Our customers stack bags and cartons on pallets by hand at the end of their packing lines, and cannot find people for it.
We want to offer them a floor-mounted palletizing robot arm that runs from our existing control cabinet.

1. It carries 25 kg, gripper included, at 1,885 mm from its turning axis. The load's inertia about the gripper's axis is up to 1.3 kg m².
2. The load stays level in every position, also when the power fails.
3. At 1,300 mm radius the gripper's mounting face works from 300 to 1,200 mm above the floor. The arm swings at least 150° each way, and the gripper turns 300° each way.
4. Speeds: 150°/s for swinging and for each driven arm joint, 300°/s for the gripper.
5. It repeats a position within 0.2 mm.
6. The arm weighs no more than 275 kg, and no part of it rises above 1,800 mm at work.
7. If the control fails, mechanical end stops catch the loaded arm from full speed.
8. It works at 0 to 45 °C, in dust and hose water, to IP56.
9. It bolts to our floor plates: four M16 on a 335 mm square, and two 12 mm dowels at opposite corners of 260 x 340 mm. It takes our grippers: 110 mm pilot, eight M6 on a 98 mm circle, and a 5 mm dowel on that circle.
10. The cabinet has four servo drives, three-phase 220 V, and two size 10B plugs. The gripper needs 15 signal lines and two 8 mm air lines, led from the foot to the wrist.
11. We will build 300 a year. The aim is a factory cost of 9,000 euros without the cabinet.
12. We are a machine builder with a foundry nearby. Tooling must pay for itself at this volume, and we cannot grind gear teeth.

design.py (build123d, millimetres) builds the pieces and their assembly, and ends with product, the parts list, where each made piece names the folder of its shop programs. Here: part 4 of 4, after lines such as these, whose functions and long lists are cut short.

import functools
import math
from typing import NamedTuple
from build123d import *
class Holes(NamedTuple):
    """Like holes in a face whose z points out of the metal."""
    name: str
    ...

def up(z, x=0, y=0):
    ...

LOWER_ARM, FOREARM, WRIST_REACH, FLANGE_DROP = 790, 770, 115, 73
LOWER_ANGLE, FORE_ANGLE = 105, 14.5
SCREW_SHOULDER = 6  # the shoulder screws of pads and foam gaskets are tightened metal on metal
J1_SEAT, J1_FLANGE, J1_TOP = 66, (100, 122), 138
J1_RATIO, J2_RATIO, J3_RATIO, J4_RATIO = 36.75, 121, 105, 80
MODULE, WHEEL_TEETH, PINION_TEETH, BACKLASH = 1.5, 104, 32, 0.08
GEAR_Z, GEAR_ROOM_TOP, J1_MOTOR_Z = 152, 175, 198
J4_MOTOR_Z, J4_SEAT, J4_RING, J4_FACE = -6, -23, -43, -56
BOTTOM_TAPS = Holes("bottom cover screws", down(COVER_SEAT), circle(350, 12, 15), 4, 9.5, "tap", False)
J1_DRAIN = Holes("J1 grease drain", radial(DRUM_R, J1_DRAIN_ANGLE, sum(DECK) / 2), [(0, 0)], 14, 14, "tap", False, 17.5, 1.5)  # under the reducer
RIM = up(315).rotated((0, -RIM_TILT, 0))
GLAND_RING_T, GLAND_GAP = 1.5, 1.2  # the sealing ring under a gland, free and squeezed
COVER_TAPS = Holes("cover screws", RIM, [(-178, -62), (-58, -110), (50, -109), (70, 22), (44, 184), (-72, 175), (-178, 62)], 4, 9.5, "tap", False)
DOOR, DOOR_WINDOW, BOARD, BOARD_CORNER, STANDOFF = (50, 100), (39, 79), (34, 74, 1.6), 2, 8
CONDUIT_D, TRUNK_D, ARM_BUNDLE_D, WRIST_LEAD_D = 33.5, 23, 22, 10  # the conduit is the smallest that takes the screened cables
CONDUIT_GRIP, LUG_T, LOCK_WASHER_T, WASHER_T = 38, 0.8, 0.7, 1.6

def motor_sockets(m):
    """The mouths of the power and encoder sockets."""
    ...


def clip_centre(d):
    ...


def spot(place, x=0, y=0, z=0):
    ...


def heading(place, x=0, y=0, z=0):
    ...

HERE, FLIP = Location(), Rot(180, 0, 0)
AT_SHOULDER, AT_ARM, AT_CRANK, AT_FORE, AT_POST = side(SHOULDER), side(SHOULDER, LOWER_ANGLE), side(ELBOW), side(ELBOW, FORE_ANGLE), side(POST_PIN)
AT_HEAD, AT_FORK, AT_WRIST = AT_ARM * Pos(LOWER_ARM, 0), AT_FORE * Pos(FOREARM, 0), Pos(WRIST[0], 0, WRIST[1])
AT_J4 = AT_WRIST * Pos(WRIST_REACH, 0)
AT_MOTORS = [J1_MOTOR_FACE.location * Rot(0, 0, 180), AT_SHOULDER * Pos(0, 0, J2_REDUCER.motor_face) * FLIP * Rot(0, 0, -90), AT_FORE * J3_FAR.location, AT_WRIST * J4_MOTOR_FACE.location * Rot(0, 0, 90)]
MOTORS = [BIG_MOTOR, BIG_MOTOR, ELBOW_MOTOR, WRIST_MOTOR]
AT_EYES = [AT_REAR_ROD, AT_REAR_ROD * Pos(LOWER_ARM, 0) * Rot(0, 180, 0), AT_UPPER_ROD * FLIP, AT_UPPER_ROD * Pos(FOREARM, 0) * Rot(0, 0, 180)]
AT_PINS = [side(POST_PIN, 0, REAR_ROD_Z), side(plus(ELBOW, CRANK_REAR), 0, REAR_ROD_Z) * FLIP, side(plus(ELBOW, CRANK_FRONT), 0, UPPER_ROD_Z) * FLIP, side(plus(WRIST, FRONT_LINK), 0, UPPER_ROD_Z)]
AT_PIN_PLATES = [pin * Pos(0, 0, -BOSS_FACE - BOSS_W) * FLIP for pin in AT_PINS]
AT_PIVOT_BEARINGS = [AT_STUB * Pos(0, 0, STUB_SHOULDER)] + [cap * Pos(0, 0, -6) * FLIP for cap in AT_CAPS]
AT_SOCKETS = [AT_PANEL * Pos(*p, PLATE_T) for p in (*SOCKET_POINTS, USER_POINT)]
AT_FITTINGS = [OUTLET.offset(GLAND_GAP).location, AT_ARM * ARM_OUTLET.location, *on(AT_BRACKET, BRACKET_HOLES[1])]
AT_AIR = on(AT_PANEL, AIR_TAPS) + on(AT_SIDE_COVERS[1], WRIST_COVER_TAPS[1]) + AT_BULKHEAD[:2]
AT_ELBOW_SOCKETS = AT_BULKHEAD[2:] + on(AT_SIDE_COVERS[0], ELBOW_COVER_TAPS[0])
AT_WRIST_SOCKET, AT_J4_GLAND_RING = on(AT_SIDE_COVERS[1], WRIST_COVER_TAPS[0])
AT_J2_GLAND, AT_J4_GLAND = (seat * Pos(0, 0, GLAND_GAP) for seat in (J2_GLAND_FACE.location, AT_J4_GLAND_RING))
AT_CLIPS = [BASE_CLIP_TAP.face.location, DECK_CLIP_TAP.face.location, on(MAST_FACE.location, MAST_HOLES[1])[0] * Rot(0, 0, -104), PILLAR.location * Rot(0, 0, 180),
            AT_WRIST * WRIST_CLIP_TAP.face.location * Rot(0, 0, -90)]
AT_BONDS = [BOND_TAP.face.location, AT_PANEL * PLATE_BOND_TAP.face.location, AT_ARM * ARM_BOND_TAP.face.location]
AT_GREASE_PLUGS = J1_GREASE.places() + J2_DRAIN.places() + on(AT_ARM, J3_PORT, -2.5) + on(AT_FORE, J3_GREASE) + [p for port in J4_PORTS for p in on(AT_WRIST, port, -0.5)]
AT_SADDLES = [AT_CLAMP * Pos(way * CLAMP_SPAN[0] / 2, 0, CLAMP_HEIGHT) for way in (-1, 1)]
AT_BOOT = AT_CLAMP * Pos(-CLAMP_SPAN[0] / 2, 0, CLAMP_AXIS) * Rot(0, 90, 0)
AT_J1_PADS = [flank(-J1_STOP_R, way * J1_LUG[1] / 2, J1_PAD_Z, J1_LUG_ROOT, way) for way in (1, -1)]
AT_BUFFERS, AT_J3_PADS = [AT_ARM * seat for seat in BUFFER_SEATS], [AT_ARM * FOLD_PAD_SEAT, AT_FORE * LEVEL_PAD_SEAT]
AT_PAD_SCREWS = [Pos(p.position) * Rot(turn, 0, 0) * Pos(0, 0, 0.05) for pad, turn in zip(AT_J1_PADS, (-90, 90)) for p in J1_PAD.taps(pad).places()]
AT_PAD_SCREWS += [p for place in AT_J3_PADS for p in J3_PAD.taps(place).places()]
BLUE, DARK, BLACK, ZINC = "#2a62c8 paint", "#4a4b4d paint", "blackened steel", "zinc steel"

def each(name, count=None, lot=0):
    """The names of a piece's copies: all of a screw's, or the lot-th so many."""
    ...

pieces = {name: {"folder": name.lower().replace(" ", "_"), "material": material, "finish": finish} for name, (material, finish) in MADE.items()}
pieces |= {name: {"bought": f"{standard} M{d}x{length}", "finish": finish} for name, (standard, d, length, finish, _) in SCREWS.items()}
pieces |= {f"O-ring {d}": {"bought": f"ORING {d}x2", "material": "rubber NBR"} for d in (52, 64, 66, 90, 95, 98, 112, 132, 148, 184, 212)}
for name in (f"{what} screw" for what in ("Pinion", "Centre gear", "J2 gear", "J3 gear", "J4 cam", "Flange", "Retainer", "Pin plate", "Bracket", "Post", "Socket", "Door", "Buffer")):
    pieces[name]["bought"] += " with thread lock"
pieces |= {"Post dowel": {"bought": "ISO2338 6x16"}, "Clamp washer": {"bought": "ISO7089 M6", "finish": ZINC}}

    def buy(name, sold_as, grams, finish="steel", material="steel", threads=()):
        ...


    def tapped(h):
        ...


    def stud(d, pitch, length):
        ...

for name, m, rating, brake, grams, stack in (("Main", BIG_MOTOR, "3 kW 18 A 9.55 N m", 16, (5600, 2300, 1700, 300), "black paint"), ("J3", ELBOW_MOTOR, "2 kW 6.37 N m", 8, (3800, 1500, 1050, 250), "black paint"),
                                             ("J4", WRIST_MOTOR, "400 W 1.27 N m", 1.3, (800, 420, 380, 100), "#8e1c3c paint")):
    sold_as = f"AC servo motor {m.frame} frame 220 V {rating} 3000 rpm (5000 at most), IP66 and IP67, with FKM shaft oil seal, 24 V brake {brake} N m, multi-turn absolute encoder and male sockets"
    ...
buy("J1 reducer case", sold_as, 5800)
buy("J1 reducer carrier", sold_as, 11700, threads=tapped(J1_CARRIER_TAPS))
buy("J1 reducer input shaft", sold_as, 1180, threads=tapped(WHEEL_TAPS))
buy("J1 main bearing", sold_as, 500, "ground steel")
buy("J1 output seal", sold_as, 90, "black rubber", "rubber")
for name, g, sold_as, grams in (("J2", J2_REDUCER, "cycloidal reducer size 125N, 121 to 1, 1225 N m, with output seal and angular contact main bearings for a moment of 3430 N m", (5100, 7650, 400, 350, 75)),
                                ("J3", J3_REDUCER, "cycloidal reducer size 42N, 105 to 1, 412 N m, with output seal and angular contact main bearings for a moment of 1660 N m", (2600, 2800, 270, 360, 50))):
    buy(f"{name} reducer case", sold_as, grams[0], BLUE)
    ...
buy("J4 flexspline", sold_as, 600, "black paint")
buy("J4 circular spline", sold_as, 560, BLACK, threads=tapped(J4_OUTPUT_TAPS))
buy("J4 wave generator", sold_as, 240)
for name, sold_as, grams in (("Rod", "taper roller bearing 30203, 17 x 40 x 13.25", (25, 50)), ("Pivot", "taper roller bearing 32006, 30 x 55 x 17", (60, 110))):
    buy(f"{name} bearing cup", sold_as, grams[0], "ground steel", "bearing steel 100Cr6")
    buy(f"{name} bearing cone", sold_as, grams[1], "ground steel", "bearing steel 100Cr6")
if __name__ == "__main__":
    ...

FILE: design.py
    for ring in ("inner", "outer"):
        buy(f"Gear bearing {ring} ring", "deep groove ball bearing 6814, 70 x 90 x 10", 67, "ground steel", "bearing steel 100Cr6")
    for name, size, grams in (("Sleeve", "60 x 80 x 8", 35), ("Wrist", "40 x 55 x 7", 17), ("Rod", "25 x 35 x 6", 7)):
        buy(f"{name} seal", f"rotary shaft seal {size}, type AS, nbr", grams, "black rubber", "rubber")
    buy("Crank seal", "rotary shaft seal 38 x 48 x 7, type A, nbr, with stainless spring", 11, "black rubber", "rubber")
    for name, contacts, grams in (("Power", "three modules with 9 male crimp contacts 690 V 40 A and 4 of 10 A, in a frame with a leading earth contact", 250), ("Signal", "32 male contacts 250 V 10 A", 170)):
        buy(f"{name} socket", f"heavy-duty bulkhead socket size 10B with two levers, {contacts}", grams, "#9a9fa2 paint", "aluminium")
        buy(f"{name} socket lever", f"heavy-duty bulkhead socket size 10B with two levers, {contacts}", 25, "#4f8078 plastic", "PA6-GF30")
    buy("User socket", "circular flange socket 28 mm, 16 contacts 5 A", 60, "nickel", "zinc")
    for name in ("Wrist", "Elbow user"):
        buy(f"{name} socket", "circular panel socket M20 x 1.5 with O-ring, 16 contacts 3 A", 35, "nickel", "brass", stud(20, 1.5, 10))
    for name, contacts in (("power", "5 pins 630 V 8 A and a leading earth pin"), ("encoder", "8 pins 2 A")):
        buy(f"Elbow {name} socket", f"male M12 panel connector for a female cable plug, M16 x 1.5 with O-ring, {contacts}, IP67", 20, "nickel", "brass", stud(16, 1.5, 10))
    buy("Air fitting", "push-in bulkhead union M16 x 1.5, 8 mm tube, 10 bar", 25, "nickel", "brass", stud(16, 1.5, 14))
    buy("Conduit fitting", "conduit gland M32 x 1.5 for conduit of 25 mm bore, with multi-hole cable seal, IP66", 60, "nickel", "brass", stud(32, 1.5, 10))
    buy("Conduit boot", "ribbed rubber end boot with collar for corrugated conduit of 25 mm bore, with multi-hole cable seal, IP66", 25, "black rubber", "rubber NBR")
    buy("Boot clamp", f"stepless one-ear hose clamp {CONDUIT_GRIP} mm, 7 wide", 6, "steel", "stainless steel 304")
    for name, thread in (("Conduit", 32), ("J2", 25), ("J4", 20)):
        buy(f"{name} sealing ring", f"flat sealing ring for an M{thread} gland, {thread} x {thread + 5} x {GLAND_RING_T}, nbr", thread / 64, "black rubber", "rubber NBR")
    buy("Sleeve liner", "flared nylon throat liner for a bore of 50.8 mm", 5, "white plastic", "PA6")
    for name, thread, grams in (("J2", 25, 45), ("J4", 20, 28)):
        buy(f"{name} cable gland", f"brass cable gland M{thread} x 1.5 with two-hole insert, IP68", grams, "nickel", "brass", stud(thread, 1.5, 7))
    buy("Harness clip", f"cushioned steel loop clamp for a {TRUNK_D} mm bundle, M6", 18, ZINC)
    buy("Wrist clip", f"cushioned steel loop clamp for a {WRIST_LEAD_D} mm bundle, M6", 9, ZINC)
    buy("Conduit saddle", f"two-hole pipe saddle {CONDUIT_GRIP} mm, M6", 20, BLACK)
    buy("Cable saddle", f"cushioned two-hole pipe saddle {ARM_BUNDLE_D} mm, M6", 18, BLACK)
    buy("Grease plug", "taper screw plug DIN906 M10x1, steel, hexagon socket 5, coated with thread sealant", 3.9, ZINC, threads=stud(10, 1, 8))
    buy("J1 drain plug", "taper screw plug DIN906 M14x1.5, steel, hexagon socket 7, coated with thread sealant", 9.4, ZINC, threads=stud(14, 1.5, 10))
    buy("Hub plug", "screw plug DIN908 M10x1, steel, hexagon socket 5", 7, ZINC, threads=stud(10, 1, 8))
    buy("Hub plug ring", "flat sealing ring DIN 7603 10 x 14 x 1, copper, for M10", 0.6, "copper", "copper")
    buy("Drain filter", "flush sintered bronze drain and breather plug M10x1 with taper thread as DIN906, hexagon socket 5, coated with thread sealant", 3.5, "brass", "brass", stud(10, 1, 8))
    for name, finish, lock in (("Cover", BLACK, ""), ("Bottom", ZINC, ""), ("Pad", BLUE, ", with thread lock")):
        buy(f"{name} screw", f"shoulder screw 5 x {SCREW_SHOULDER}, M4, steel{lock}", 3.4, finish, threads=stud(4, 0.7, 8))
    buy("Grease nipple", "grease nipple DIN71412 A M6", 3, "brass", "brass", stud(6, 1, 4))
    buy("Standoff", "male-female hexagon standoff M3 x 8 + 3, brass, with thread lock", 1.5, "brass", "brass", stud(3, 0.5, 3) + tapped(Holes("", up(STANDOFF), [(0, 0)], 3, 6)))
    buy("Motor key", "parallel key DIN6885 A 6 x 6 x 16, steel C45", 4)
    buy("J4 motor key", "parallel key DIN6885 A 5 x 5 x 16, steel C45", 3)
    buy("Rod shim", "shim ring DIN988 28 x 40 x 0.5", 2.5)
    buy("Pivot shim", "shim ring DIN988 45 x 55 x 0.5", 3)
    buy("Earth lock washer", "serrated lock washer DIN6798 A 6.4 x 11 x 0.7", 0.4, ZINC)
    buy("Pinion washer", "extra large washer ISO7094 M8, 9 x 28 x 3", 13)

    # ------------------------------------------------------------ bodies
    def motor(k, *parts):
        name, copy = (("Main", 1), ("Main", 2), ("J3", 1), ("J4", 1))[k - 1]
        return [f"{name} motor {part}-{copy}" for part in parts or ("stator", "brake", "encoder", "seal")]

    def pin_set(k):
        return [f"{name}-{k}" for name in ("Pivot pin", "Pin plate", "Pin retainer", "Retainer screw")] + each("Pin plate screw", 6, k - 1) + each("Rod bearing cone", 2, k - 1)

    def eye_set(k):
        return [f"{name}-{k}" for name in ("Rod eye", "Rod seal", "Rod shim", "Eye cap")] + each("Eye cap screw", 6, k - 1) + each("Rod bearing cup", 2, k - 1)

    elbow_sockets = [f"Elbow {what} socket-1" for what in ("encoder", "power", "user")]
    bodies = {
        "base": ["Base-1"],
        "turret": ["Turret-1", "J1 reducer case-1", *each("J1 main bearing", 2), "J1 output seal-1", "Gear bearing outer ring-1", *each("Drain filter", 2), "J2 output seal-1",
                   *each("J1 case screw"), "O-ring 212-1", "Sleeve seal-1", *motor(1), *motor(2), *each("Motor screw", 8), *each("O-ring 112", 2),
                   "J2 reducer case-1", *each("J2 main bearing", 2), *each("J2 case screw"), "O-ring 184-1", "Cover gasket-1", "Turret cover-1", *each("Cover screw", len(COVER_TAPS.points)), "Lid gasket-1", "Box lid-1", *each("Lid screw"),
                   "Conduit fitting-1", "Conduit sealing ring-1", "J2 cable gland-1", "J2 sealing ring-1", "Harness bracket-1", *each("Bracket screw", 2, 1), *each("Harness clip", 2, 1), *each("Clip screw", 2, 1),
                   *each("Grease plug", 4), "Post-1", *each("Post dowel", 2), *each("Post screw"), *pin_set(1)],
        "J1 gear": ["J1 reducer input shaft-1", "Centre gear-1", *each("Centre gear screw"), *each("Gear bearing inner ring", 2)],
        "J1 rotor": [*motor(1, "rotor"), "Motor key-1", "Pinion-1", "Pinion washer-1", "Pinion screw-1"],
        "J2 rotor": [*motor(2, "rotor"), "Motor key-2", "J2 input gear-1", "J2 gear screw-1"],
        "lower arm": ["Lower arm-1", "J2 reducer carrier-1", *each("J2 carrier screw"), "O-ring 148-1", "J3 reducer carrier-1", *each("J3 carrier screw"), "O-ring 98-1", "Grease plug-5",
                      "Clamp block-1", "Conduit block-1", "Conduit saddle-1", "Cable saddle-1", *each("Clamp washer", 4), *each("Clamp screw"), "Conduit fitting-2", "Conduit boot-1", "Boot clamp-1",
                      "Hub plug-1", "Hub plug ring-1", "J2 back buffer-1", "J2 front buffer-1", *each("Buffer screw"), "J3 stop pad-1", *each("Pad screw", 2, 2), "Earth lock washer-3", "Earth screw-3",
                      "Elbow stub-1", *each("Stub screw"), "Stub spacer-1", "Stub retainer-1", "Retainer screw-5", *each("Pivot bearing cone", 2)],
        "forearm": ["Forearm-1", "J3 reducer case-1", *each("J3 main bearing", 2), *each("J3 case screw"), "O-ring 132-1", *motor(3), *each("Motor screw", 4, 2), "O-ring 95-1", *each("Grease plug", 7)[5:],
                    "Conduit bracket-1", *each("Bracket screw", 2), "Conduit fitting-3", *each("Side gasket", 2), "Elbow cover-1", "Wrist cover-1", *each("Side cover screw"), "Wrist socket-1", *each("Air fitting", 6)[2:],
                    *elbow_sockets, "J3 output seal-1", "J3 stop pad-2", *each("Pad screw", 2, 3), "J4 sealing ring-1",
                    "J4 cable gland-1", *each("Wrist seal", 2), *each("Pivot bearing cup", 2, 1), "Pivot shim-2", "Pivot shim-3", "Bearing cap-2", "Bearing cap-3", *each("Bearing cap screw")[4:]],
        "J3 rotor": [*motor(3, "rotor"), "Motor key-3", "J3 input gear-1", "J3 gear screw-1"],
        "crank": ["Bell crank-1", "Crank seal-1", "Grease nipple-1", *each("Pivot bearing cup", 2), "Pivot shim-1", "Bearing cap-1", *each("Bearing cap screw", 4), *pin_set(2), *pin_set(3)],
        "rear rod": ["Rear rod tube-1", *eye_set(1), *eye_set(2)],
        "upper rod": ["Upper rod tube-1", *eye_set(3), *eye_set(4)],
        "wrist": ["Wrist housing-1", "Wrist shaft-1", *each("Wrist spacer", 2), *each("Pivot bearing cone", 2, 1), *motor(4), *each("J4 motor screw"), "J4 flexspline-1", *each("J4 ring screw"),
                  "O-ring 52-1", "O-ring 90-1", "Wrist clip-1", "Clip screw-5", *pin_set(4), *each("Grease plug", 9)[7:], *each("Stub retainer", 3)[1:], *each("Retainer screw")[5:]],
        "J4 rotor": [*motor(4, "rotor"), "J4 motor key-1", "J4 wave generator-1", "J4 cam screw-1"],
        "flange": ["Tool flange-1", "J4 circular spline-1", "O-ring 66-1", *each("Flange screw")],
    }

    # ------------------------------------------------------------ order of assembly
    # Bearings are packed with grease as they go in, and each reducer is filled at the end through one port until grease shows at the other; grease isn't a piece
    ABOVE, BELOW, NEAR, FAR, BEHIND = [0, 0, 1], [0, 0, -1], [0, -1, 0], [0, 1, 0], [-1, 0, 0]

    def put(way, travel, *steps):
        """Steps that come from one side; each is a copy or a list of copies."""
        return [{"put": [step] if isinstance(step, str) else step, "from": way, "travel": travel} for step in steps]

    def group(name, first, *steps):
        return [{"group": name, "steps": [{"put": first}, *steps]}]

    def whole_motor(k):
        return motor(k) + motor(k, "rotor")

    def geared_motor(k, ring, *gear):
        out = heading(AT_MOTORS[k - 1], z=-1)
        return group(f"J{k} motor", whole_motor(k), *put(heading(AT_MOTORS[k - 1], x=1), 20, f"Motor key-{k}"), *put(out, 60, ring, *gear))

    def reducer(k):
        return [f"J{k} reducer case-1", f"J{k} reducer carrier-1", *each(f"J{k} main bearing", 2), f"J{k} output seal-1"]

    def pads(*which):
        copies, places = [f"J{k} stop pad-{n}" for k in (1, 3) for n in (1, 2)], AT_J1_PADS + AT_J3_PADS
        return [step for k in which for step in put(heading(places[k], z=1), 10, copies[k]) + put(heading(AT_PAD_SCREWS[2 * k], z=1), 30, each("Pad screw", 2, k))]

    def rod(name, tube, ends):
        steps = [step for k in ends for step in put(heading(AT_EYES[k - 1], x=-1), 40, f"Rod eye-{k}")]
        for k in ends:
            steps += put(heading(AT_EYES[k - 1], z=1), 50, f"Rod bearing cup-{2 * k - 1}") + put(heading(AT_EYES[k - 1], z=-1), 50, f"Rod seal-{k}", f"Pivot pin-{k}")
            steps += put(heading(AT_EYES[k - 1], z=1), 50, *each("Rod bearing cone", 2, k - 1), f"Rod bearing cup-{2 * k}", f"Pin retainer-{k}", f"Retainer screw-{k}",
                         f"Rod shim-{k}", f"Eye cap-{k}", each("Eye cap screw", 6, k - 1))
        return group(name, [tube], *steps)

    order = [
        *group("turret", ["Turret-1"], *put(BELOW, 100, "Sleeve seal-1"), *put(ABOVE, 200, each("Grease plug", 2), each("Drain filter", 2)),
               # Each bearing is pressed on while the input shaft stands on the press's table by its other end
               *group("J1 input", ["J1 reducer input shaft-1"], *put(BELOW, 60, ["Gear bearing inner ring-2", "Gear bearing outer ring-2"]),
                      *put(ABOVE, 60, "Centre gear-1", each("Centre gear screw"), ["Gear bearing inner ring-1", "Gear bearing outer ring-1"])),
               *group("J1 reducer", reducer(1), *put(ABOVE, 60, "O-ring 212-1", "@J1 input")),
               *put(BELOW, 80, "@J1 reducer", each("J1 case screw"), "O-ring 112-3")),
        {"put": ["Base-1"]}, *pads(0, 1),
        *put(heading(J1_DRAIN.face.location, z=1), 30, "J1 drain plug-1"), *put(FAR, 30, "Drain filter-3"), *put(ABOVE, 150, "Rating plate-1", "@turret"),
        *put(BELOW, 220, each("J1 carrier screw"), "O-ring 64-1", "Cable sleeve-1", each("Sleeve screw"), "Sleeve liner-1"), *put(ABOVE, 200, "Sleeve liner-2"),
        *geared_motor(1, "O-ring 112-1", "Pinion-1", "Pinion washer-1", "Pinion screw-1"), *put(ABOVE, 260, "@J1 motor", each("Motor screw", 4)),
        *put(NEAR, 80, "O-ring 184-1", reducer(2), each("J2 case screw")),
        *geared_motor(2, "O-ring 112-2", "J2 input gear-1", "J2 gear screw-1"), *put(FAR, 120, each("Grease plug", 2, 1), "@J2 motor", each("Motor screw", 4, 1)),
        *group("lower arm", ["Lower arm-1"], *put(heading(AT_BUFFERS[0], z=1), 60, "J2 back buffer-1", "Buffer screw-1"),
               *put(heading(AT_BUFFERS[1], z=1), 60, "J2 front buffer-1", "Buffer screw-2"), *pads(2)),
        *put(NEAR, 80, "O-ring 148-1", "@lower arm", each("J2 carrier screw"), "Hub plug ring-1", "Hub plug-1"),
        *put(heading(AT_GREASE_PLUGS[4], z=1), 20, "Grease plug-5"),
        *group("forearm", ["Forearm-1"], *pads(3), *put(NEAR, 80, "O-ring 132-1", reducer(3), each("J3 case screw"), "O-ring 98-1"),
               *geared_motor(3, "O-ring 95-1", "J3 input gear-1", "J3 gear screw-1"), *put(FAR, 120, "@J3 motor", each("Motor screw", 4, 2), *each("Grease plug", 7)[5:]),
               *put(FAR, 30, "Conduit bracket-1", each("Bracket screw", 2)), *put(heading(AT_FITTINGS[2], z=1), 20, "Conduit fitting-3")),
        *put(FAR, 60, "@forearm"), *put(NEAR, 80, each("J3 carrier screw"), "Elbow stub-1", each("Stub screw")),
        *group("wrist", ["Wrist housing-1"], *group("J4 motor", whole_motor(4), *put(FAR, 20, "J4 motor key-1"), *put(BELOW, 60, "O-ring 52-1")), *put(ABOVE, 160, "@J4 motor", each("J4 motor screw")),
               *put(BELOW, 60, "O-ring 90-1", ["J4 flexspline-1", "J4 circular spline-1", "J4 wave generator-1"], each("J4 ring screw"), "J4 cam screw-1", "O-ring 66-1", "Tool flange-1", each("Flange screw")),
               *[step for k in (7, 8) for step in put(heading(AT_GREASE_PLUGS[k], z=1), 20, f"Grease plug-{k + 1}")]),
        *put([1, 0, 0], 100, "@wrist"), *put(NEAR, 130, "Wrist shaft-1"),
        *[step for k, way in ((1, NEAR), (2, FAR)) for step in put(way, 50, f"Wrist seal-{k}", f"Wrist spacer-{k}", f"Pivot bearing cone-{k + 2}", f"Pivot bearing cup-{k + 2}",
                                                                   f"Stub retainer-{k + 1}", f"Retainer screw-{k + 5}", f"Pivot shim-{k + 1}", f"Bearing cap-{k + 1}", each("Bearing cap screw", 4, k))],
        *put(ABOVE, 40, each("Post dowel", 2), "Post-1", each("Post screw")),
        *rod("rear rod", "Rear rod tube-1", (1, 2)), *rod("upper rod", "Upper rod tube-1", (3, 4)), *put(NEAR, 60, "@rear rod", "@upper rod"),
        *group("crank", ["Bell crank-1"], *put(FAR, 30, "Crank seal-1"), *put(NEAR, 100, "Pivot bearing cup-1"), *put(BELOW, 40, "Grease nipple-1")),
        *put(NEAR, 100, "@crank", "Pivot bearing cone-1", "Stub spacer-1", "Pivot bearing cone-2", "Pivot bearing cup-2", "Stub retainer-1", "Retainer screw-5", "Pivot shim-1", "Bearing cap-1", each("Bearing cap screw", 4)),
        *[step for k in range(4) for step in put(heading(AT_PIN_PLATES[k], z=1), 20, f"Pin plate-{k + 1}", each("Pin plate screw", 6, k))],
        *put(heading(AT_FITTINGS[0], z=1), 20, "Conduit sealing ring-1", "Conduit fitting-1"), *put(heading(AT_FITTINGS[1], z=1), 20, "Conduit fitting-2"),
        *put(ABOVE, 30, "J2 sealing ring-1", "J2 cable gland-1"), *put(BEHIND, 130, "Earth lock washer-1", "Earth screw-1"),
        *group("boot", ["Conduit boot-1"], *put(heading(AT_BOOT, z=1), 30, "Boot clamp-1")), *put(NEAR, 90, "Earth lock washer-3", "Earth screw-3", "Clamp block-1", "Conduit block-1", "@boot"),
        {"put": ["Harness clip-1"], "path": [[-20, 20, 0], [0, 0, 30], [-120, 0, 0]]}, *put(heading(AT_CLIPS[0], z=1), 170, "Clip screw-1"),
        *put(BELOW, 50, "Harness clip-2", "Clip screw-2"), *put(ABOVE, 160, "Harness bracket-1", each("Bracket screw", 2, 1), "Harness clip-4", "Clip screw-4", "Harness clip-3"),
        {"put": ["Clip screw-3"], "path": [[11 * v for v in heading(AT_CLIPS[2], z=1)], [-10, 5, -15], [-30, 20, 0], [0, 0, 100]]}, *put(FAR, 30, "Wrist clip-1", "Clip screw-5"),
        *put(NEAR, 90, ["Conduit saddle-1", "Cable saddle-1"], each("Clamp washer", 4), each("Clamp screw")),
        *group("elbow cover", ["Elbow cover-1"], *put(FAR, 40, *each("Air fitting", 2, 2), *elbow_sockets)),
        *group("wrist cover", ["Wrist cover-1"], *put(FAR, 40, "Wrist socket-1", *each("Air fitting", 2, 1), "J4 sealing ring-1", "J4 cable gland-1")),
        *put(FAR, 40, each("Side gasket", 2), "@elbow cover", "@wrist cover", each("Side cover screw")),

        *group("connector plate", ["Connector plate-1"], *put(BEHIND, 40, ["Power socket-1", *each("Power socket lever", 2)], ["Signal socket-1", *each("Signal socket lever", 2)],
                                                              "User socket-1", each("Air fitting", 2), "Earth tab-1", each("Socket screw")), *put([1, 0, 0], 20, "Earth lock washer-2", "Earth screw-2")),
        *put(BEHIND, 50, "Connector gasket-1", "@connector plate", each("Panel screw")),
        *group("battery door", ["Battery door-1"], *put([1, 0, 0], 20, each("Standoff", 4), "Battery board-1", each("Board screw"))),
        *put(BEHIND, 60, "Door gasket-1", "@battery door", each("Door screw")),
        *put(BELOW, 30, "Bottom gasket-1", "Bottom cover-1", each("Bottom screw", len(BOTTOM_TAPS.points))), *put(NEAR, 30, "Lid gasket-1", "Box lid-1", each("Lid screw")),
        *put(heading(RIM.location, z=1), 100, "Cover gasket-1", "Turret cover-1", each("Cover screw", len(COVER_TAPS.points))),
    ]

    # ------------------------------------------------------------ wiring
    # The drives, the fused supplies and the two-channel stop circuit, which cuts drives and brakes, are in the cabinet; its cables end at the base's sockets.
    #   220 V three-phase from the four servo drives, power socket:  J1 and J2 18 A on 4 mm2, and J3 9 A (its drive is set to the reducer's rating) on 1.5 mm2, through 40 A contacts;
    #                                                                J4 2.6 A on 0.5 mm2, through 10 A contacts; single wires that twist through J1,
    #                                                                and from the turret on, wherever they leave the castings, one jacketed and screened cable to each motor
    #   Protective earth, the power socket's leading contact:        from one star point to base, connector plate and lower arm, and through the motors' frames to turret, forearm and wrist
    #   24 V from the drives' brake outputs, signal socket:          J1 and J2 0.9 A, J3 0.7 A, J4 0.3 A, a pair of 0.34 mm2 to each motor's power plug
    #   5 V and the RS-485 pair of each drive, signal socket:        0.15 A to each absolute encoder, two pairs of its screened cable
    #   3.6 V from the battery board:                                0.1 mA to each encoder while the cabinet is off, the third pair
    #   The user's 15 lines (24 V, 0.5 A) with their screens and two 8 mm air lines (8 bar) run from the connector plate to the wrist cover
    # Each encoder's screen has a contact of its own in every plug, and the motor cables' screens are earthed at both ends.
    # The forearm has its own harness, which the body's plugs into at the elbow cover.
    def fore(x, y, z):
        return spot(AT_FORE, x, y, z)

    def held(by, place, along, *offset):
        return {"by": by, "at": spot(place, *offset), "along": heading(place, **{along: 1})}

    def braided(*via):
        return {"via": list(via), "cover": "braid"}

    def rear(place, depth, **end):
        return {**end, "at": spot(place, z=-depth), "out": heading(place, z=-1), "row": heading(place, y=1)}

    def plug(copy, by, place, **end):
        out = heading(place, z=1)
        row = heading(HERE, *Vector(out).cross(Vector(end["exit"]))) if "exit" in end else heading(place, y=1)  # an angled plug's hood is turned on its insert
        return {"on": copy, "by": by, "at": spot(place), "out": out, "row": row, **end}

    def motor_plugs(k, by, **end):
        power, encoder = (AT_MOTORS[k - 1] * mouth.location for mouth in motor_sockets(MOTORS[k - 1]))
        end["fitted_in_place"] = k > 1  # the crimped contacts pass the gland, and are then pushed into their housing
        return {f"m{k}": plug(*motor(k, "brake"), by, power, **end), f"e{k}": plug(*motor(k, "encoder"), "M12 8", encoder, **end)}

    def lug(k, **way):
        return {"on": f"Earth screw-{k}", "by": "ring M6", "at": spot(AT_BONDS[k - 1]), "out": heading(AT_BONDS[k - 1], **way), "row": heading(AT_BONDS[k - 1], z=1)}

    feeds = {1: (4, 18, 0.9), 2: (4, 18, 0.9), 3: (1.5, 9, 0.7), 4: (0.5, 2.6, 0.3)}  # mm2, the motor's and the brake's amps

    def power_cores(k):
        """Net, source, pin of the motor's 5 + PE plug, size, colour and amps."""
        size, amps, brake = feeds[k]
        return [*[(f"J{k}_{phase}", f"power.{3 * k - 2 + n}", pin, size, colour, amps) for n, (phase, pin, colour) in enumerate((("U", 1, "brown"), ("V", 2, "black"), ("W", 6, "grey")))],
                ("PE", "star.1", 3, size, "green-yellow", 0), (f"J{k}_BRAKE+", f"signal.{8 * k - 1}", 4, 0.34, "orange", brake), (f"J{k}_BRAKE-", f"signal.{8 * k}", 5, 0.34, "blue", brake)]

    def encoder_cores(k):
        return [*[(f"J{k}_{net}", f"signal.{8 * k - 8 + pin}", pin, 0.14, colour, amps) for pin, net, colour, amps in ((1, "0V", "white", 0.15), (2, "5V", "brown", 0.15), (3, "SD+", "green", 0.02), (4, "SD-", "yellow", 0.02))],
                (f"BAT{k}", f"battery.{2 * k - 1}", 5, 0.14, "red", 0.001), ("GND", f"battery.{2 * k}", 6, 0.14, "black", 0.001), (f"J{k}_ENCODER_SCREEN", f"signal.{8 * k - 3}", 7, 0.14, "drain", 0)]

    def single(cores, to):
        return [[net, source, f"{to}.{pin}", f"{size} mm2 PTFE flex 600 V {colour.replace('drain', 'grey')}", amps] for net, source, pin, size, colour, amps in cores]

    def cable(kind, d, cores, start, to):
        return {"kind": f"{kind} screened torsion robot cable", "d": d, "from": start, "to": to, "cores": [[net, str(pin), str(pin), f"{colour} {size} mm2", amps] for net, _, pin, size, colour, amps in cores]}

    def power_cable(k, start, to):
        return cable(f"4x{feeds[k][0]}+2x0.34", {2: 11.9, 3: 8.5, 4: 6.2}[k], power_cores(k) + [("PE", None, 3, 0.34, "drain", 0)], start, to)

    def encoder_cable(k, start, to):
        return cable("3x2x0.14", 4, encoder_cores(k), start, to)

    def user_cables(start, to):
        """Three thin cables bear J1's twist. In each plug a solder sleeve joins their screens to the first one's drain wire."""
        colours, drain = "white brown green yellow grey".split(), [("USER_SCREEN", None, 16, 0.14, "drain", 0)]
        return [cable("5x0.14", 4, [(f"USER{n}", None, n, 0.14, colour, 0.5) for n, colour in enumerate(colours, first)] + (drain if first == 1 else []), start, to) for first in (1, 6, 11)]

    def hoses(start, to):
        return [{"kind": "PU hose 8x5", "d": 8, "from": f"{start}{k}", "to": f"{to}{k}"} for k in (1, 2)]

    body_harness = {
        "name": "Body harness", "after": "Clip screw-5",
        "ends": {"power": rear(AT_SOCKETS[0], 14, on="Connector plate-1", drawn="Power socket-1", by="heavy-duty 13", amps=40),  # 1 to 9 are the 40 A contacts, 10 to 13 the 10 A ones
                 "signal": rear(AT_SOCKETS[1], 14, on="Connector plate-1", drawn="Signal socket-1", by="heavy-duty 32", amps=10),
                 "user": rear(AT_SOCKETS[2], 14, on="Connector plate-1", drawn="User socket-1", by="M23 16", amps=5),
                 "battery": {"board": "Battery board-1", "ref": "J1"}, "star": {"by": "splice", "at": [-208, 85, 100], "along": [0, 0.5, 1]},
                 "base earth": lug(1, x=-0.6, y=-1), "plate earth": lug(2, x=0.3, y=1), "arm earth": lug(3, x=1, y=-0.4),
                 **{f"air{k}": rear(AT_AIR[k - 1], 14, on=f"Air fitting-{k}", by="fitting") for k in (1, 2)},
                 **{f"x{k}": {"by": "strip", "at": [-230, 60 + 6 * k, 55], "along": FAR} for k in (1, 2, 3, 4)},
                 "s2": {"by": "strip", "body": "turret", "at": [-60, -108, 240], "along": [1, 0, -0.1]},
                 **{f"s{k}": {"by": "strip", "body": "turret", "at": [-130 + k, -67.5 - 8 * k, 269 - k], "along": [1, -8, -1]} for k in (3, 4)},
                 **motor_plugs(1, "M23 6", exit=[0, -0.65, -1]), **motor_plugs(2, "M23 6", exit=[-0.9, -0.45, 0]), **motor_plugs(3, "M17 6", exit=heading(AT_FORE, y=0.15, z=-1), keyed="a label with the axis"),
                 **{name: plug(copy, by, place * Pos(0, 0, high), fitted_in_place=True)
                    for name, copy, by, high, place in zip(("e4", "m4", "tool"), elbow_sockets, ("M12 8", "M12 power 6", "M17 16"), (13, 13, 7), AT_ELBOW_SOCKETS)},
                 **{f"elbow air{k}": plug(f"Air fitting-{k + 4}", "fitting", AT_AIR[k + 3] * Pos(0, 0, 13)) for k in (1, 2)}},
        "wires": [["PE", "power.PE", "star.1", "4 mm2 PTFE flex 600 V green-yellow"],
                  *[["PE", "star.1", f"{end} earth.1", f"{size} mm2 PTFE flex 600 V green-yellow"] for end, size in (("base", 4), ("plate", 4), ("arm", 1.5))],
                  *[wire for k in feeds for wire in single(power_cores(k), f"s{k}" if k > 1 else "m1") + single(encoder_cores(k), f"x{k}")]],
        "cables": [*[power_cable(k, f"s{k}", f"m{k}") for k in (2, 3, 4)], *[encoder_cable(k, f"x{k}", f"e{k}") for k in feeds], *user_cables("user", "tool"), *hoses("air", "elbow air")],
        "holds": {"box": {"at": spot(AT_CLIPS[0] * Pos(0, -16), *clip_centre(TRUNK_D)), "along": heading(AT_CLIPS[0], y=1)}, "sockets": {"at": [-252, 22, 46], "along": [0.6, 1, 0.3]},
                  **{f"{name} clip": held(f"Harness clip-{k + 1}", AT_CLIPS[k], "y", *clip_centre(TRUNK_D)) for k, name in enumerate(("base", "deck", "top", "turret"))},
                  "turret": {"at": [-131, -62, 270], "along": [1, -8, -1]},
                  "J1": {"at": [-126, 40, 322], "along": [-0.5, 0, -1]},
                  "J2 gland": held("J2 cable gland-1", AT_J2_GLAND, "z", 0, 0, 8), "J2": {"at": [112, 122, 481], "along": ABOVE},
                  "outlet": held("Conduit fitting-1", AT_FITTINGS[0], "z", 0, 0, 8),
                  "boot": held("Conduit boot-1", AT_BOOT, "z"), "cable saddle": held("Cable saddle-1", AT_SADDLES[1], "x", 0, 0, 2),
                  "arm": {"at": spot(AT_FITTINGS[1], z=-100), "along": heading(AT_FITTINGS[1], z=1)},
                  "arm outlet": held("Conduit fitting-2", AT_FITTINGS[1], "z", 0, 0, 8), "bracket": held("Conduit fitting-3", AT_FITTINGS[2], "z", 0, 0, 8),
                  "J3": {"at": fore(186, -19, -124), "along": heading(AT_FORE, x=1, y=-0.35, z=0.1)}},
        "runs": [["power", 145, [-245, 64, 88], [-222, 62, 68], "sockets"], ["star", 100, "sockets"], ["base earth", 115, "sockets"], ["signal", 95, "x4", 6, "x3", 6, "x2", 6, "x1", 51, "sockets"],
                 braided("battery", 175, [-225, -5, 100], [-218, 42, 78], "sockets"),  # long enough to take the door out and change the cell
                 ["sockets", 105, [-262, -12, 38], [-242, -34, 34], "box"], ["user", 245, [-238, -70, 104], [-232, -122, 88], [-262, -122, 50], [-252, -70, 34], "box"],
                 ["plate earth", 160, "box"], ["air1", 119, "box"], ["air2", 141, "box"],
                 # The trunk twists between the deck's clip and the top one. 390 mm of it stand on J1's axis and in a free bow over it: under 440 degrees a metre, where its cables bear 500
                 {"via": ["box", 16, "base clip", 110, [-160, 22, 30], "deck clip", 530, [-48, 9, 22], [-5, 5, 42], [3, 5, 90], [-6, 0, 190], [8, -12, 250], [22, -28, 305], [0, -20, 348], [-36, 8, 360],
                          "top clip", 64, "J1", 79, "turret clip"], "cover": "sleeve"},
                 braided("turret clip", 50, "turret"), ["J1", 165, [-135, 52, 250], "m1"], ["J1", 150, [-118, 52, 275], "e1"],
                 braided("turret", 108, [-105, -108, 246], "s2"), ["s2", 420, [0, -100, 235], [58, -45, 240], [75, 35, 258], [104, 104, 305], "J2 gland", 85, "J2"], ["J2", 175, "m2"], ["J2", 170, "e2"],
                 ["turret", 30, "s3", 8, "s4", 190, [-112, -135, 252], [-70, -152, 245], "outlet"],
                 {"via": ["outlet", 440, [60, -226, 325], [130, -222, 370], [190, -166, 455], [190, -127, 525], "boot"], "cover": "conduit 25"},  # 23 more than its holds ever stand apart
                 {"via": ["boot", 64, "cable saddle", 77, "arm", 108, "arm outlet"], "cover": "sleeve"}, ["arm", 125, spot(AT_ARM, 275, 8, 90), spot(AT_ARM, 258, -18, 90), "arm earth"],
                 {"via": ["arm outlet", 960, [0, 35, 875], [-85, 105, 975], [-145, 165, 1090], [-150, 215, 1220], [-90, 240, 1325], [0, 230, 1365], [85, 190, 1350], "bracket"], "cover": "conduit 25"},
                 {"via": ["bracket", 70, "J3"], "cover": "sleeve"}, ["J3", 308, fore(234, -23, -166), fore(208, -10, -230), fore(139, 3, -237), "m3"],
                 ["J3", 255, fore(214, -21, -169), fore(181, -11, -221), fore(123, 0, -242), "e3"],
                 *[["J3", length, fore(x - 50, -15, -150), end] for end, x, length in (("e4", 287, 150), ("m4", 312, 182), ("tool", 341, 206))],
                 ["J3", 100, "elbow air1"], ["J3", 122, "elbow air2"]]}

    forearm_harness = {
        "name": "Forearm harness", "after": "Clip screw-5",
        "ends": {**{name: rear(place, 10, on="Elbow cover-1", drawn=copy, by=by, amps=amps, fitted_in_place=True)
                    for name, copy, by, amps, place in zip(("encoder", "power", "user"), elbow_sockets, ("M12 8", "M12 power 6", "M17 16"), (2, 8, 3), AT_ELBOW_SOCKETS)},
                 "tool": rear(AT_WRIST_SOCKET, 10, on="Wrist cover-1", drawn="Wrist socket-1", by="M17 16", amps=3, fitted_in_place=True),
                 **{f"{name}{k}": rear(AT_AIR[first + k - 1], 14, on=f"Air fitting-{first + k}", by="fitting") for name, first in (("wrist air", 2), ("elbow air", 4)) for k in (1, 2)},
                 **motor_plugs(4, "M12 power 6", exit=[1, 0, 0])},
        "cables": [power_cable(4, "power", "m4"), encoder_cable(4, "encoder", "e4"), *user_cables("user", "tool"), *hoses("elbow air", "wrist air")],
        "holds": {"forearm": {"at": fore(440, 18, 12), "along": heading(AT_FORE, x=1)},
                  "J4 gland": held("J4 cable gland-1", AT_J4_GLAND, "z", 0, 0, 8), "wrist clip": held("Wrist clip-1", AT_CLIPS[4], "y", *clip_centre(WRIST_LEAD_D))},
        "runs": [*[["forearm", length, end] for end, length in (("elbow air1", 240), ("elbow air2", 215), ("encoder", 190), ("power", 165), ("user", 135), ("tool", 140), ("wrist air1", 170), ("wrist air2", 195), ("J4 gland", 240))],
                 {"via": ["J4 gland", 325, fore(690, 8, -135), fore(770, -8, -115), "wrist clip"], "cover": "ties"},
                 *[["wrist clip", length, spot(AT_J4, 68, 70, 45), end] for end, length in (("m4", 170), ("e4", 190))]]}

    def hinge(name, fixed, moving, place, axis, travel=None, **more):
        return {"name": name, "type": "hinge", "on": fixed, "moves": moving, "at": list(place.position), "axis": axis, **({"range": travel} if travel else {}), **more}

    lean, square = LOWER_ANGLE - 90, FORE_ANGLE - LOWER_ANGLE + 90
    product = {
        "name": "Four-axis palletizing robot arm, 25 kg, 1885 mm",
        "yearly": 300,
        "pieces": pieces,
        "bodies": bodies,
        # The seals' rubber jackets and the liners are 0.2 over their bores and the dowels are m6; all are drawn at their nominal size
        "joins": [*[[f"Rod eye-{k}", "Rear rod tube-1" if k < 3 else "Upper rod tube-1", "weld"] for k in (1, 2, 3, 4)],  # TIG fillets, in a jig that sets the centres; the eyes are bored afterwards
                  *[[f"Rod seal-{k}", f"Rod eye-{k}", "press"] for k in (1, 2, 3, 4)], *[[seal, "Forearm-1", "press"] for seal in each("Wrist seal", 2)],
                  *[[cone, f"Pivot pin-{k + 1}", "press"] for k in range(4) for cone in each("Rod bearing cone", 2, k)],
                  *[[cone, seat, "press"] for k, seat in enumerate(("Elbow stub-1", "Wrist shaft-1")) for cone in each("Pivot bearing cone", 2, k)],
                  ["Sleeve seal-1", "Turret-1", "press"], ["Crank seal-1", "Bell crank-1", "press"], *[[ring, "J1 reducer input shaft-1", "press"] for ring in each("Gear bearing inner ring", 2)],
                  *[[liner, "Cable sleeve-1", "press"] for liner in each("Sleeve liner", 2)], *[[clamp, "Conduit boot-1", "clamp"] for clamp in ("Boot clamp-1", "Conduit saddle-1")],
                  *[[dowel, "Turret-1", "press"] for dowel in each("Post dowel", 2)], ["Rating plate-1", "Base-1", "glue"]],
        # The controller also limits J2 and J3 together, so that the forearm stays between 15 degrees above and 75 below the horizontal. Should it fail,
        # the forearm's lug meets the crank's finger at 16.5 above, wherever J2 stands, long before the upper parallelogram would lie flat at 31
        "joints": [hinge("J1", "base", "turret", Pos(0, 0, J1_FLANGE[0]), ABOVE, [-170, 170]),
                   hinge("J2", "turret", "lower arm", AT_SHOULDER, NEAR, [-90 - lean, 45 - lean]),
                   hinge("J3", "lower arm", "forearm", AT_FORE, NEAR, [-75 - square, 105 - square]),
                   hinge("wrist pivot", "forearm", "wrist", AT_WRIST, NEAR),
                   hinge("J4", "wrist", "flange", AT_J4 * Pos(0, 0, J4_RING), ABOVE, [-360, 360]),
                   hinge("crank pivot", "lower arm", "crank", AT_PIVOT_BEARINGS[0], NEAR),
                   hinge("post pin", "turret", "rear rod", AT_PINS[0], NEAR),
                   hinge("crank pin", "crank", "upper rod", AT_PINS[2], NEAR),
                   hinge("J1 gear", "turret", "J1 gear", Pos(0, 0, GEAR_Z), ABOVE),
                   hinge("J1 rotor", "turret", "J1 rotor", AT_MOTORS[0], ABOVE),
                   hinge("J2 rotor", "turret", "J2 rotor", AT_MOTORS[1], NEAR),
                   hinge("J3 rotor", "forearm", "J3 rotor", AT_MOTORS[2], NEAR),
                   hinge("J4 rotor", "wrist", "J4 rotor", AT_MOTORS[3], ABOVE)],
        "loops": [{"between": ["rear rod", "crank"], "at": list(AT_PINS[1].position), "axis": NEAR}, {"between": ["upper rod", "wrist"], "at": list(AT_PINS[3].position), "axis": NEAR}],
        "couples": [{"follows": "J1 gear", "drive": "J1", "ratio": -J1_RATIO, "between": ["J1 reducer input shaft-1", "J1 reducer carrier-1"], "unit": True},
                    {"follows": "J1 rotor", "drive": "J1 gear", "ratio": -WHEEL_TEETH / PINION_TEETH, "between": ["Pinion-1", "Centre gear-1"]},
                    {"follows": "J2 rotor", "drive": "J2", "ratio": J2_RATIO, "between": ["J2 input gear-1", "J2 reducer carrier-1"], "unit": True},
                    {"follows": "J3 rotor", "drive": "J3", "ratio": -J3_RATIO, "between": ["J3 input gear-1", "J3 reducer carrier-1"], "unit": True},
                    {"follows": "J4 rotor", "drive": "J4", "ratio": J4_RATIO + 1, "between": ["J4 wave generator-1", "J4 circular spline-1"], "unit": True}],  # the flexspline is held
        "drives": [{"joint": f"J{k}", "by": motor(k, "stator", "rotor"), "rated": rated, "peak": peak, "speed": speed, "brake": True}
                   for k, rated, peak, speed in ((1, 900, 2450, 172), (2, 980, 2900, 172), (3, 412, 1029, 212), (4, 63, 137, 350))],
        "tools": [{"on": "Tool flange-1", "at": spot(AT_J4, z=-FLANGE_DROP), "payload_kg": 25}],
        "harnesses": [body_harness, forearm_harness],
        "order": order,
        "show": [{"move": {"J1": -75, "J2": -50, "J3": -8, "J4": 75}, "seconds": 1.3}, {"move": {"J2": -15, "J3": -5}, "seconds": 0.8},
                 {"move": {"J1": 100, "J2": -35, "J3": 25, "J4": -190}, "seconds": 1.7}, {"move": {"J2": -72, "J3": 28}, "seconds": 0.9},
                 {"move": {"J1": 0, "J2": 0, "J3": 0, "J4": 0}, "seconds": 1.5}],
        "stands": False,
        "mounted": ["Base-1"],
        "spec": {"grams": 245000, "volts": 220, "ip": 56, "celsius": [0, 45], "mates": [["Tool flange-1", "PCD 98"], ["Base-1", "holes 335"]]},
    }
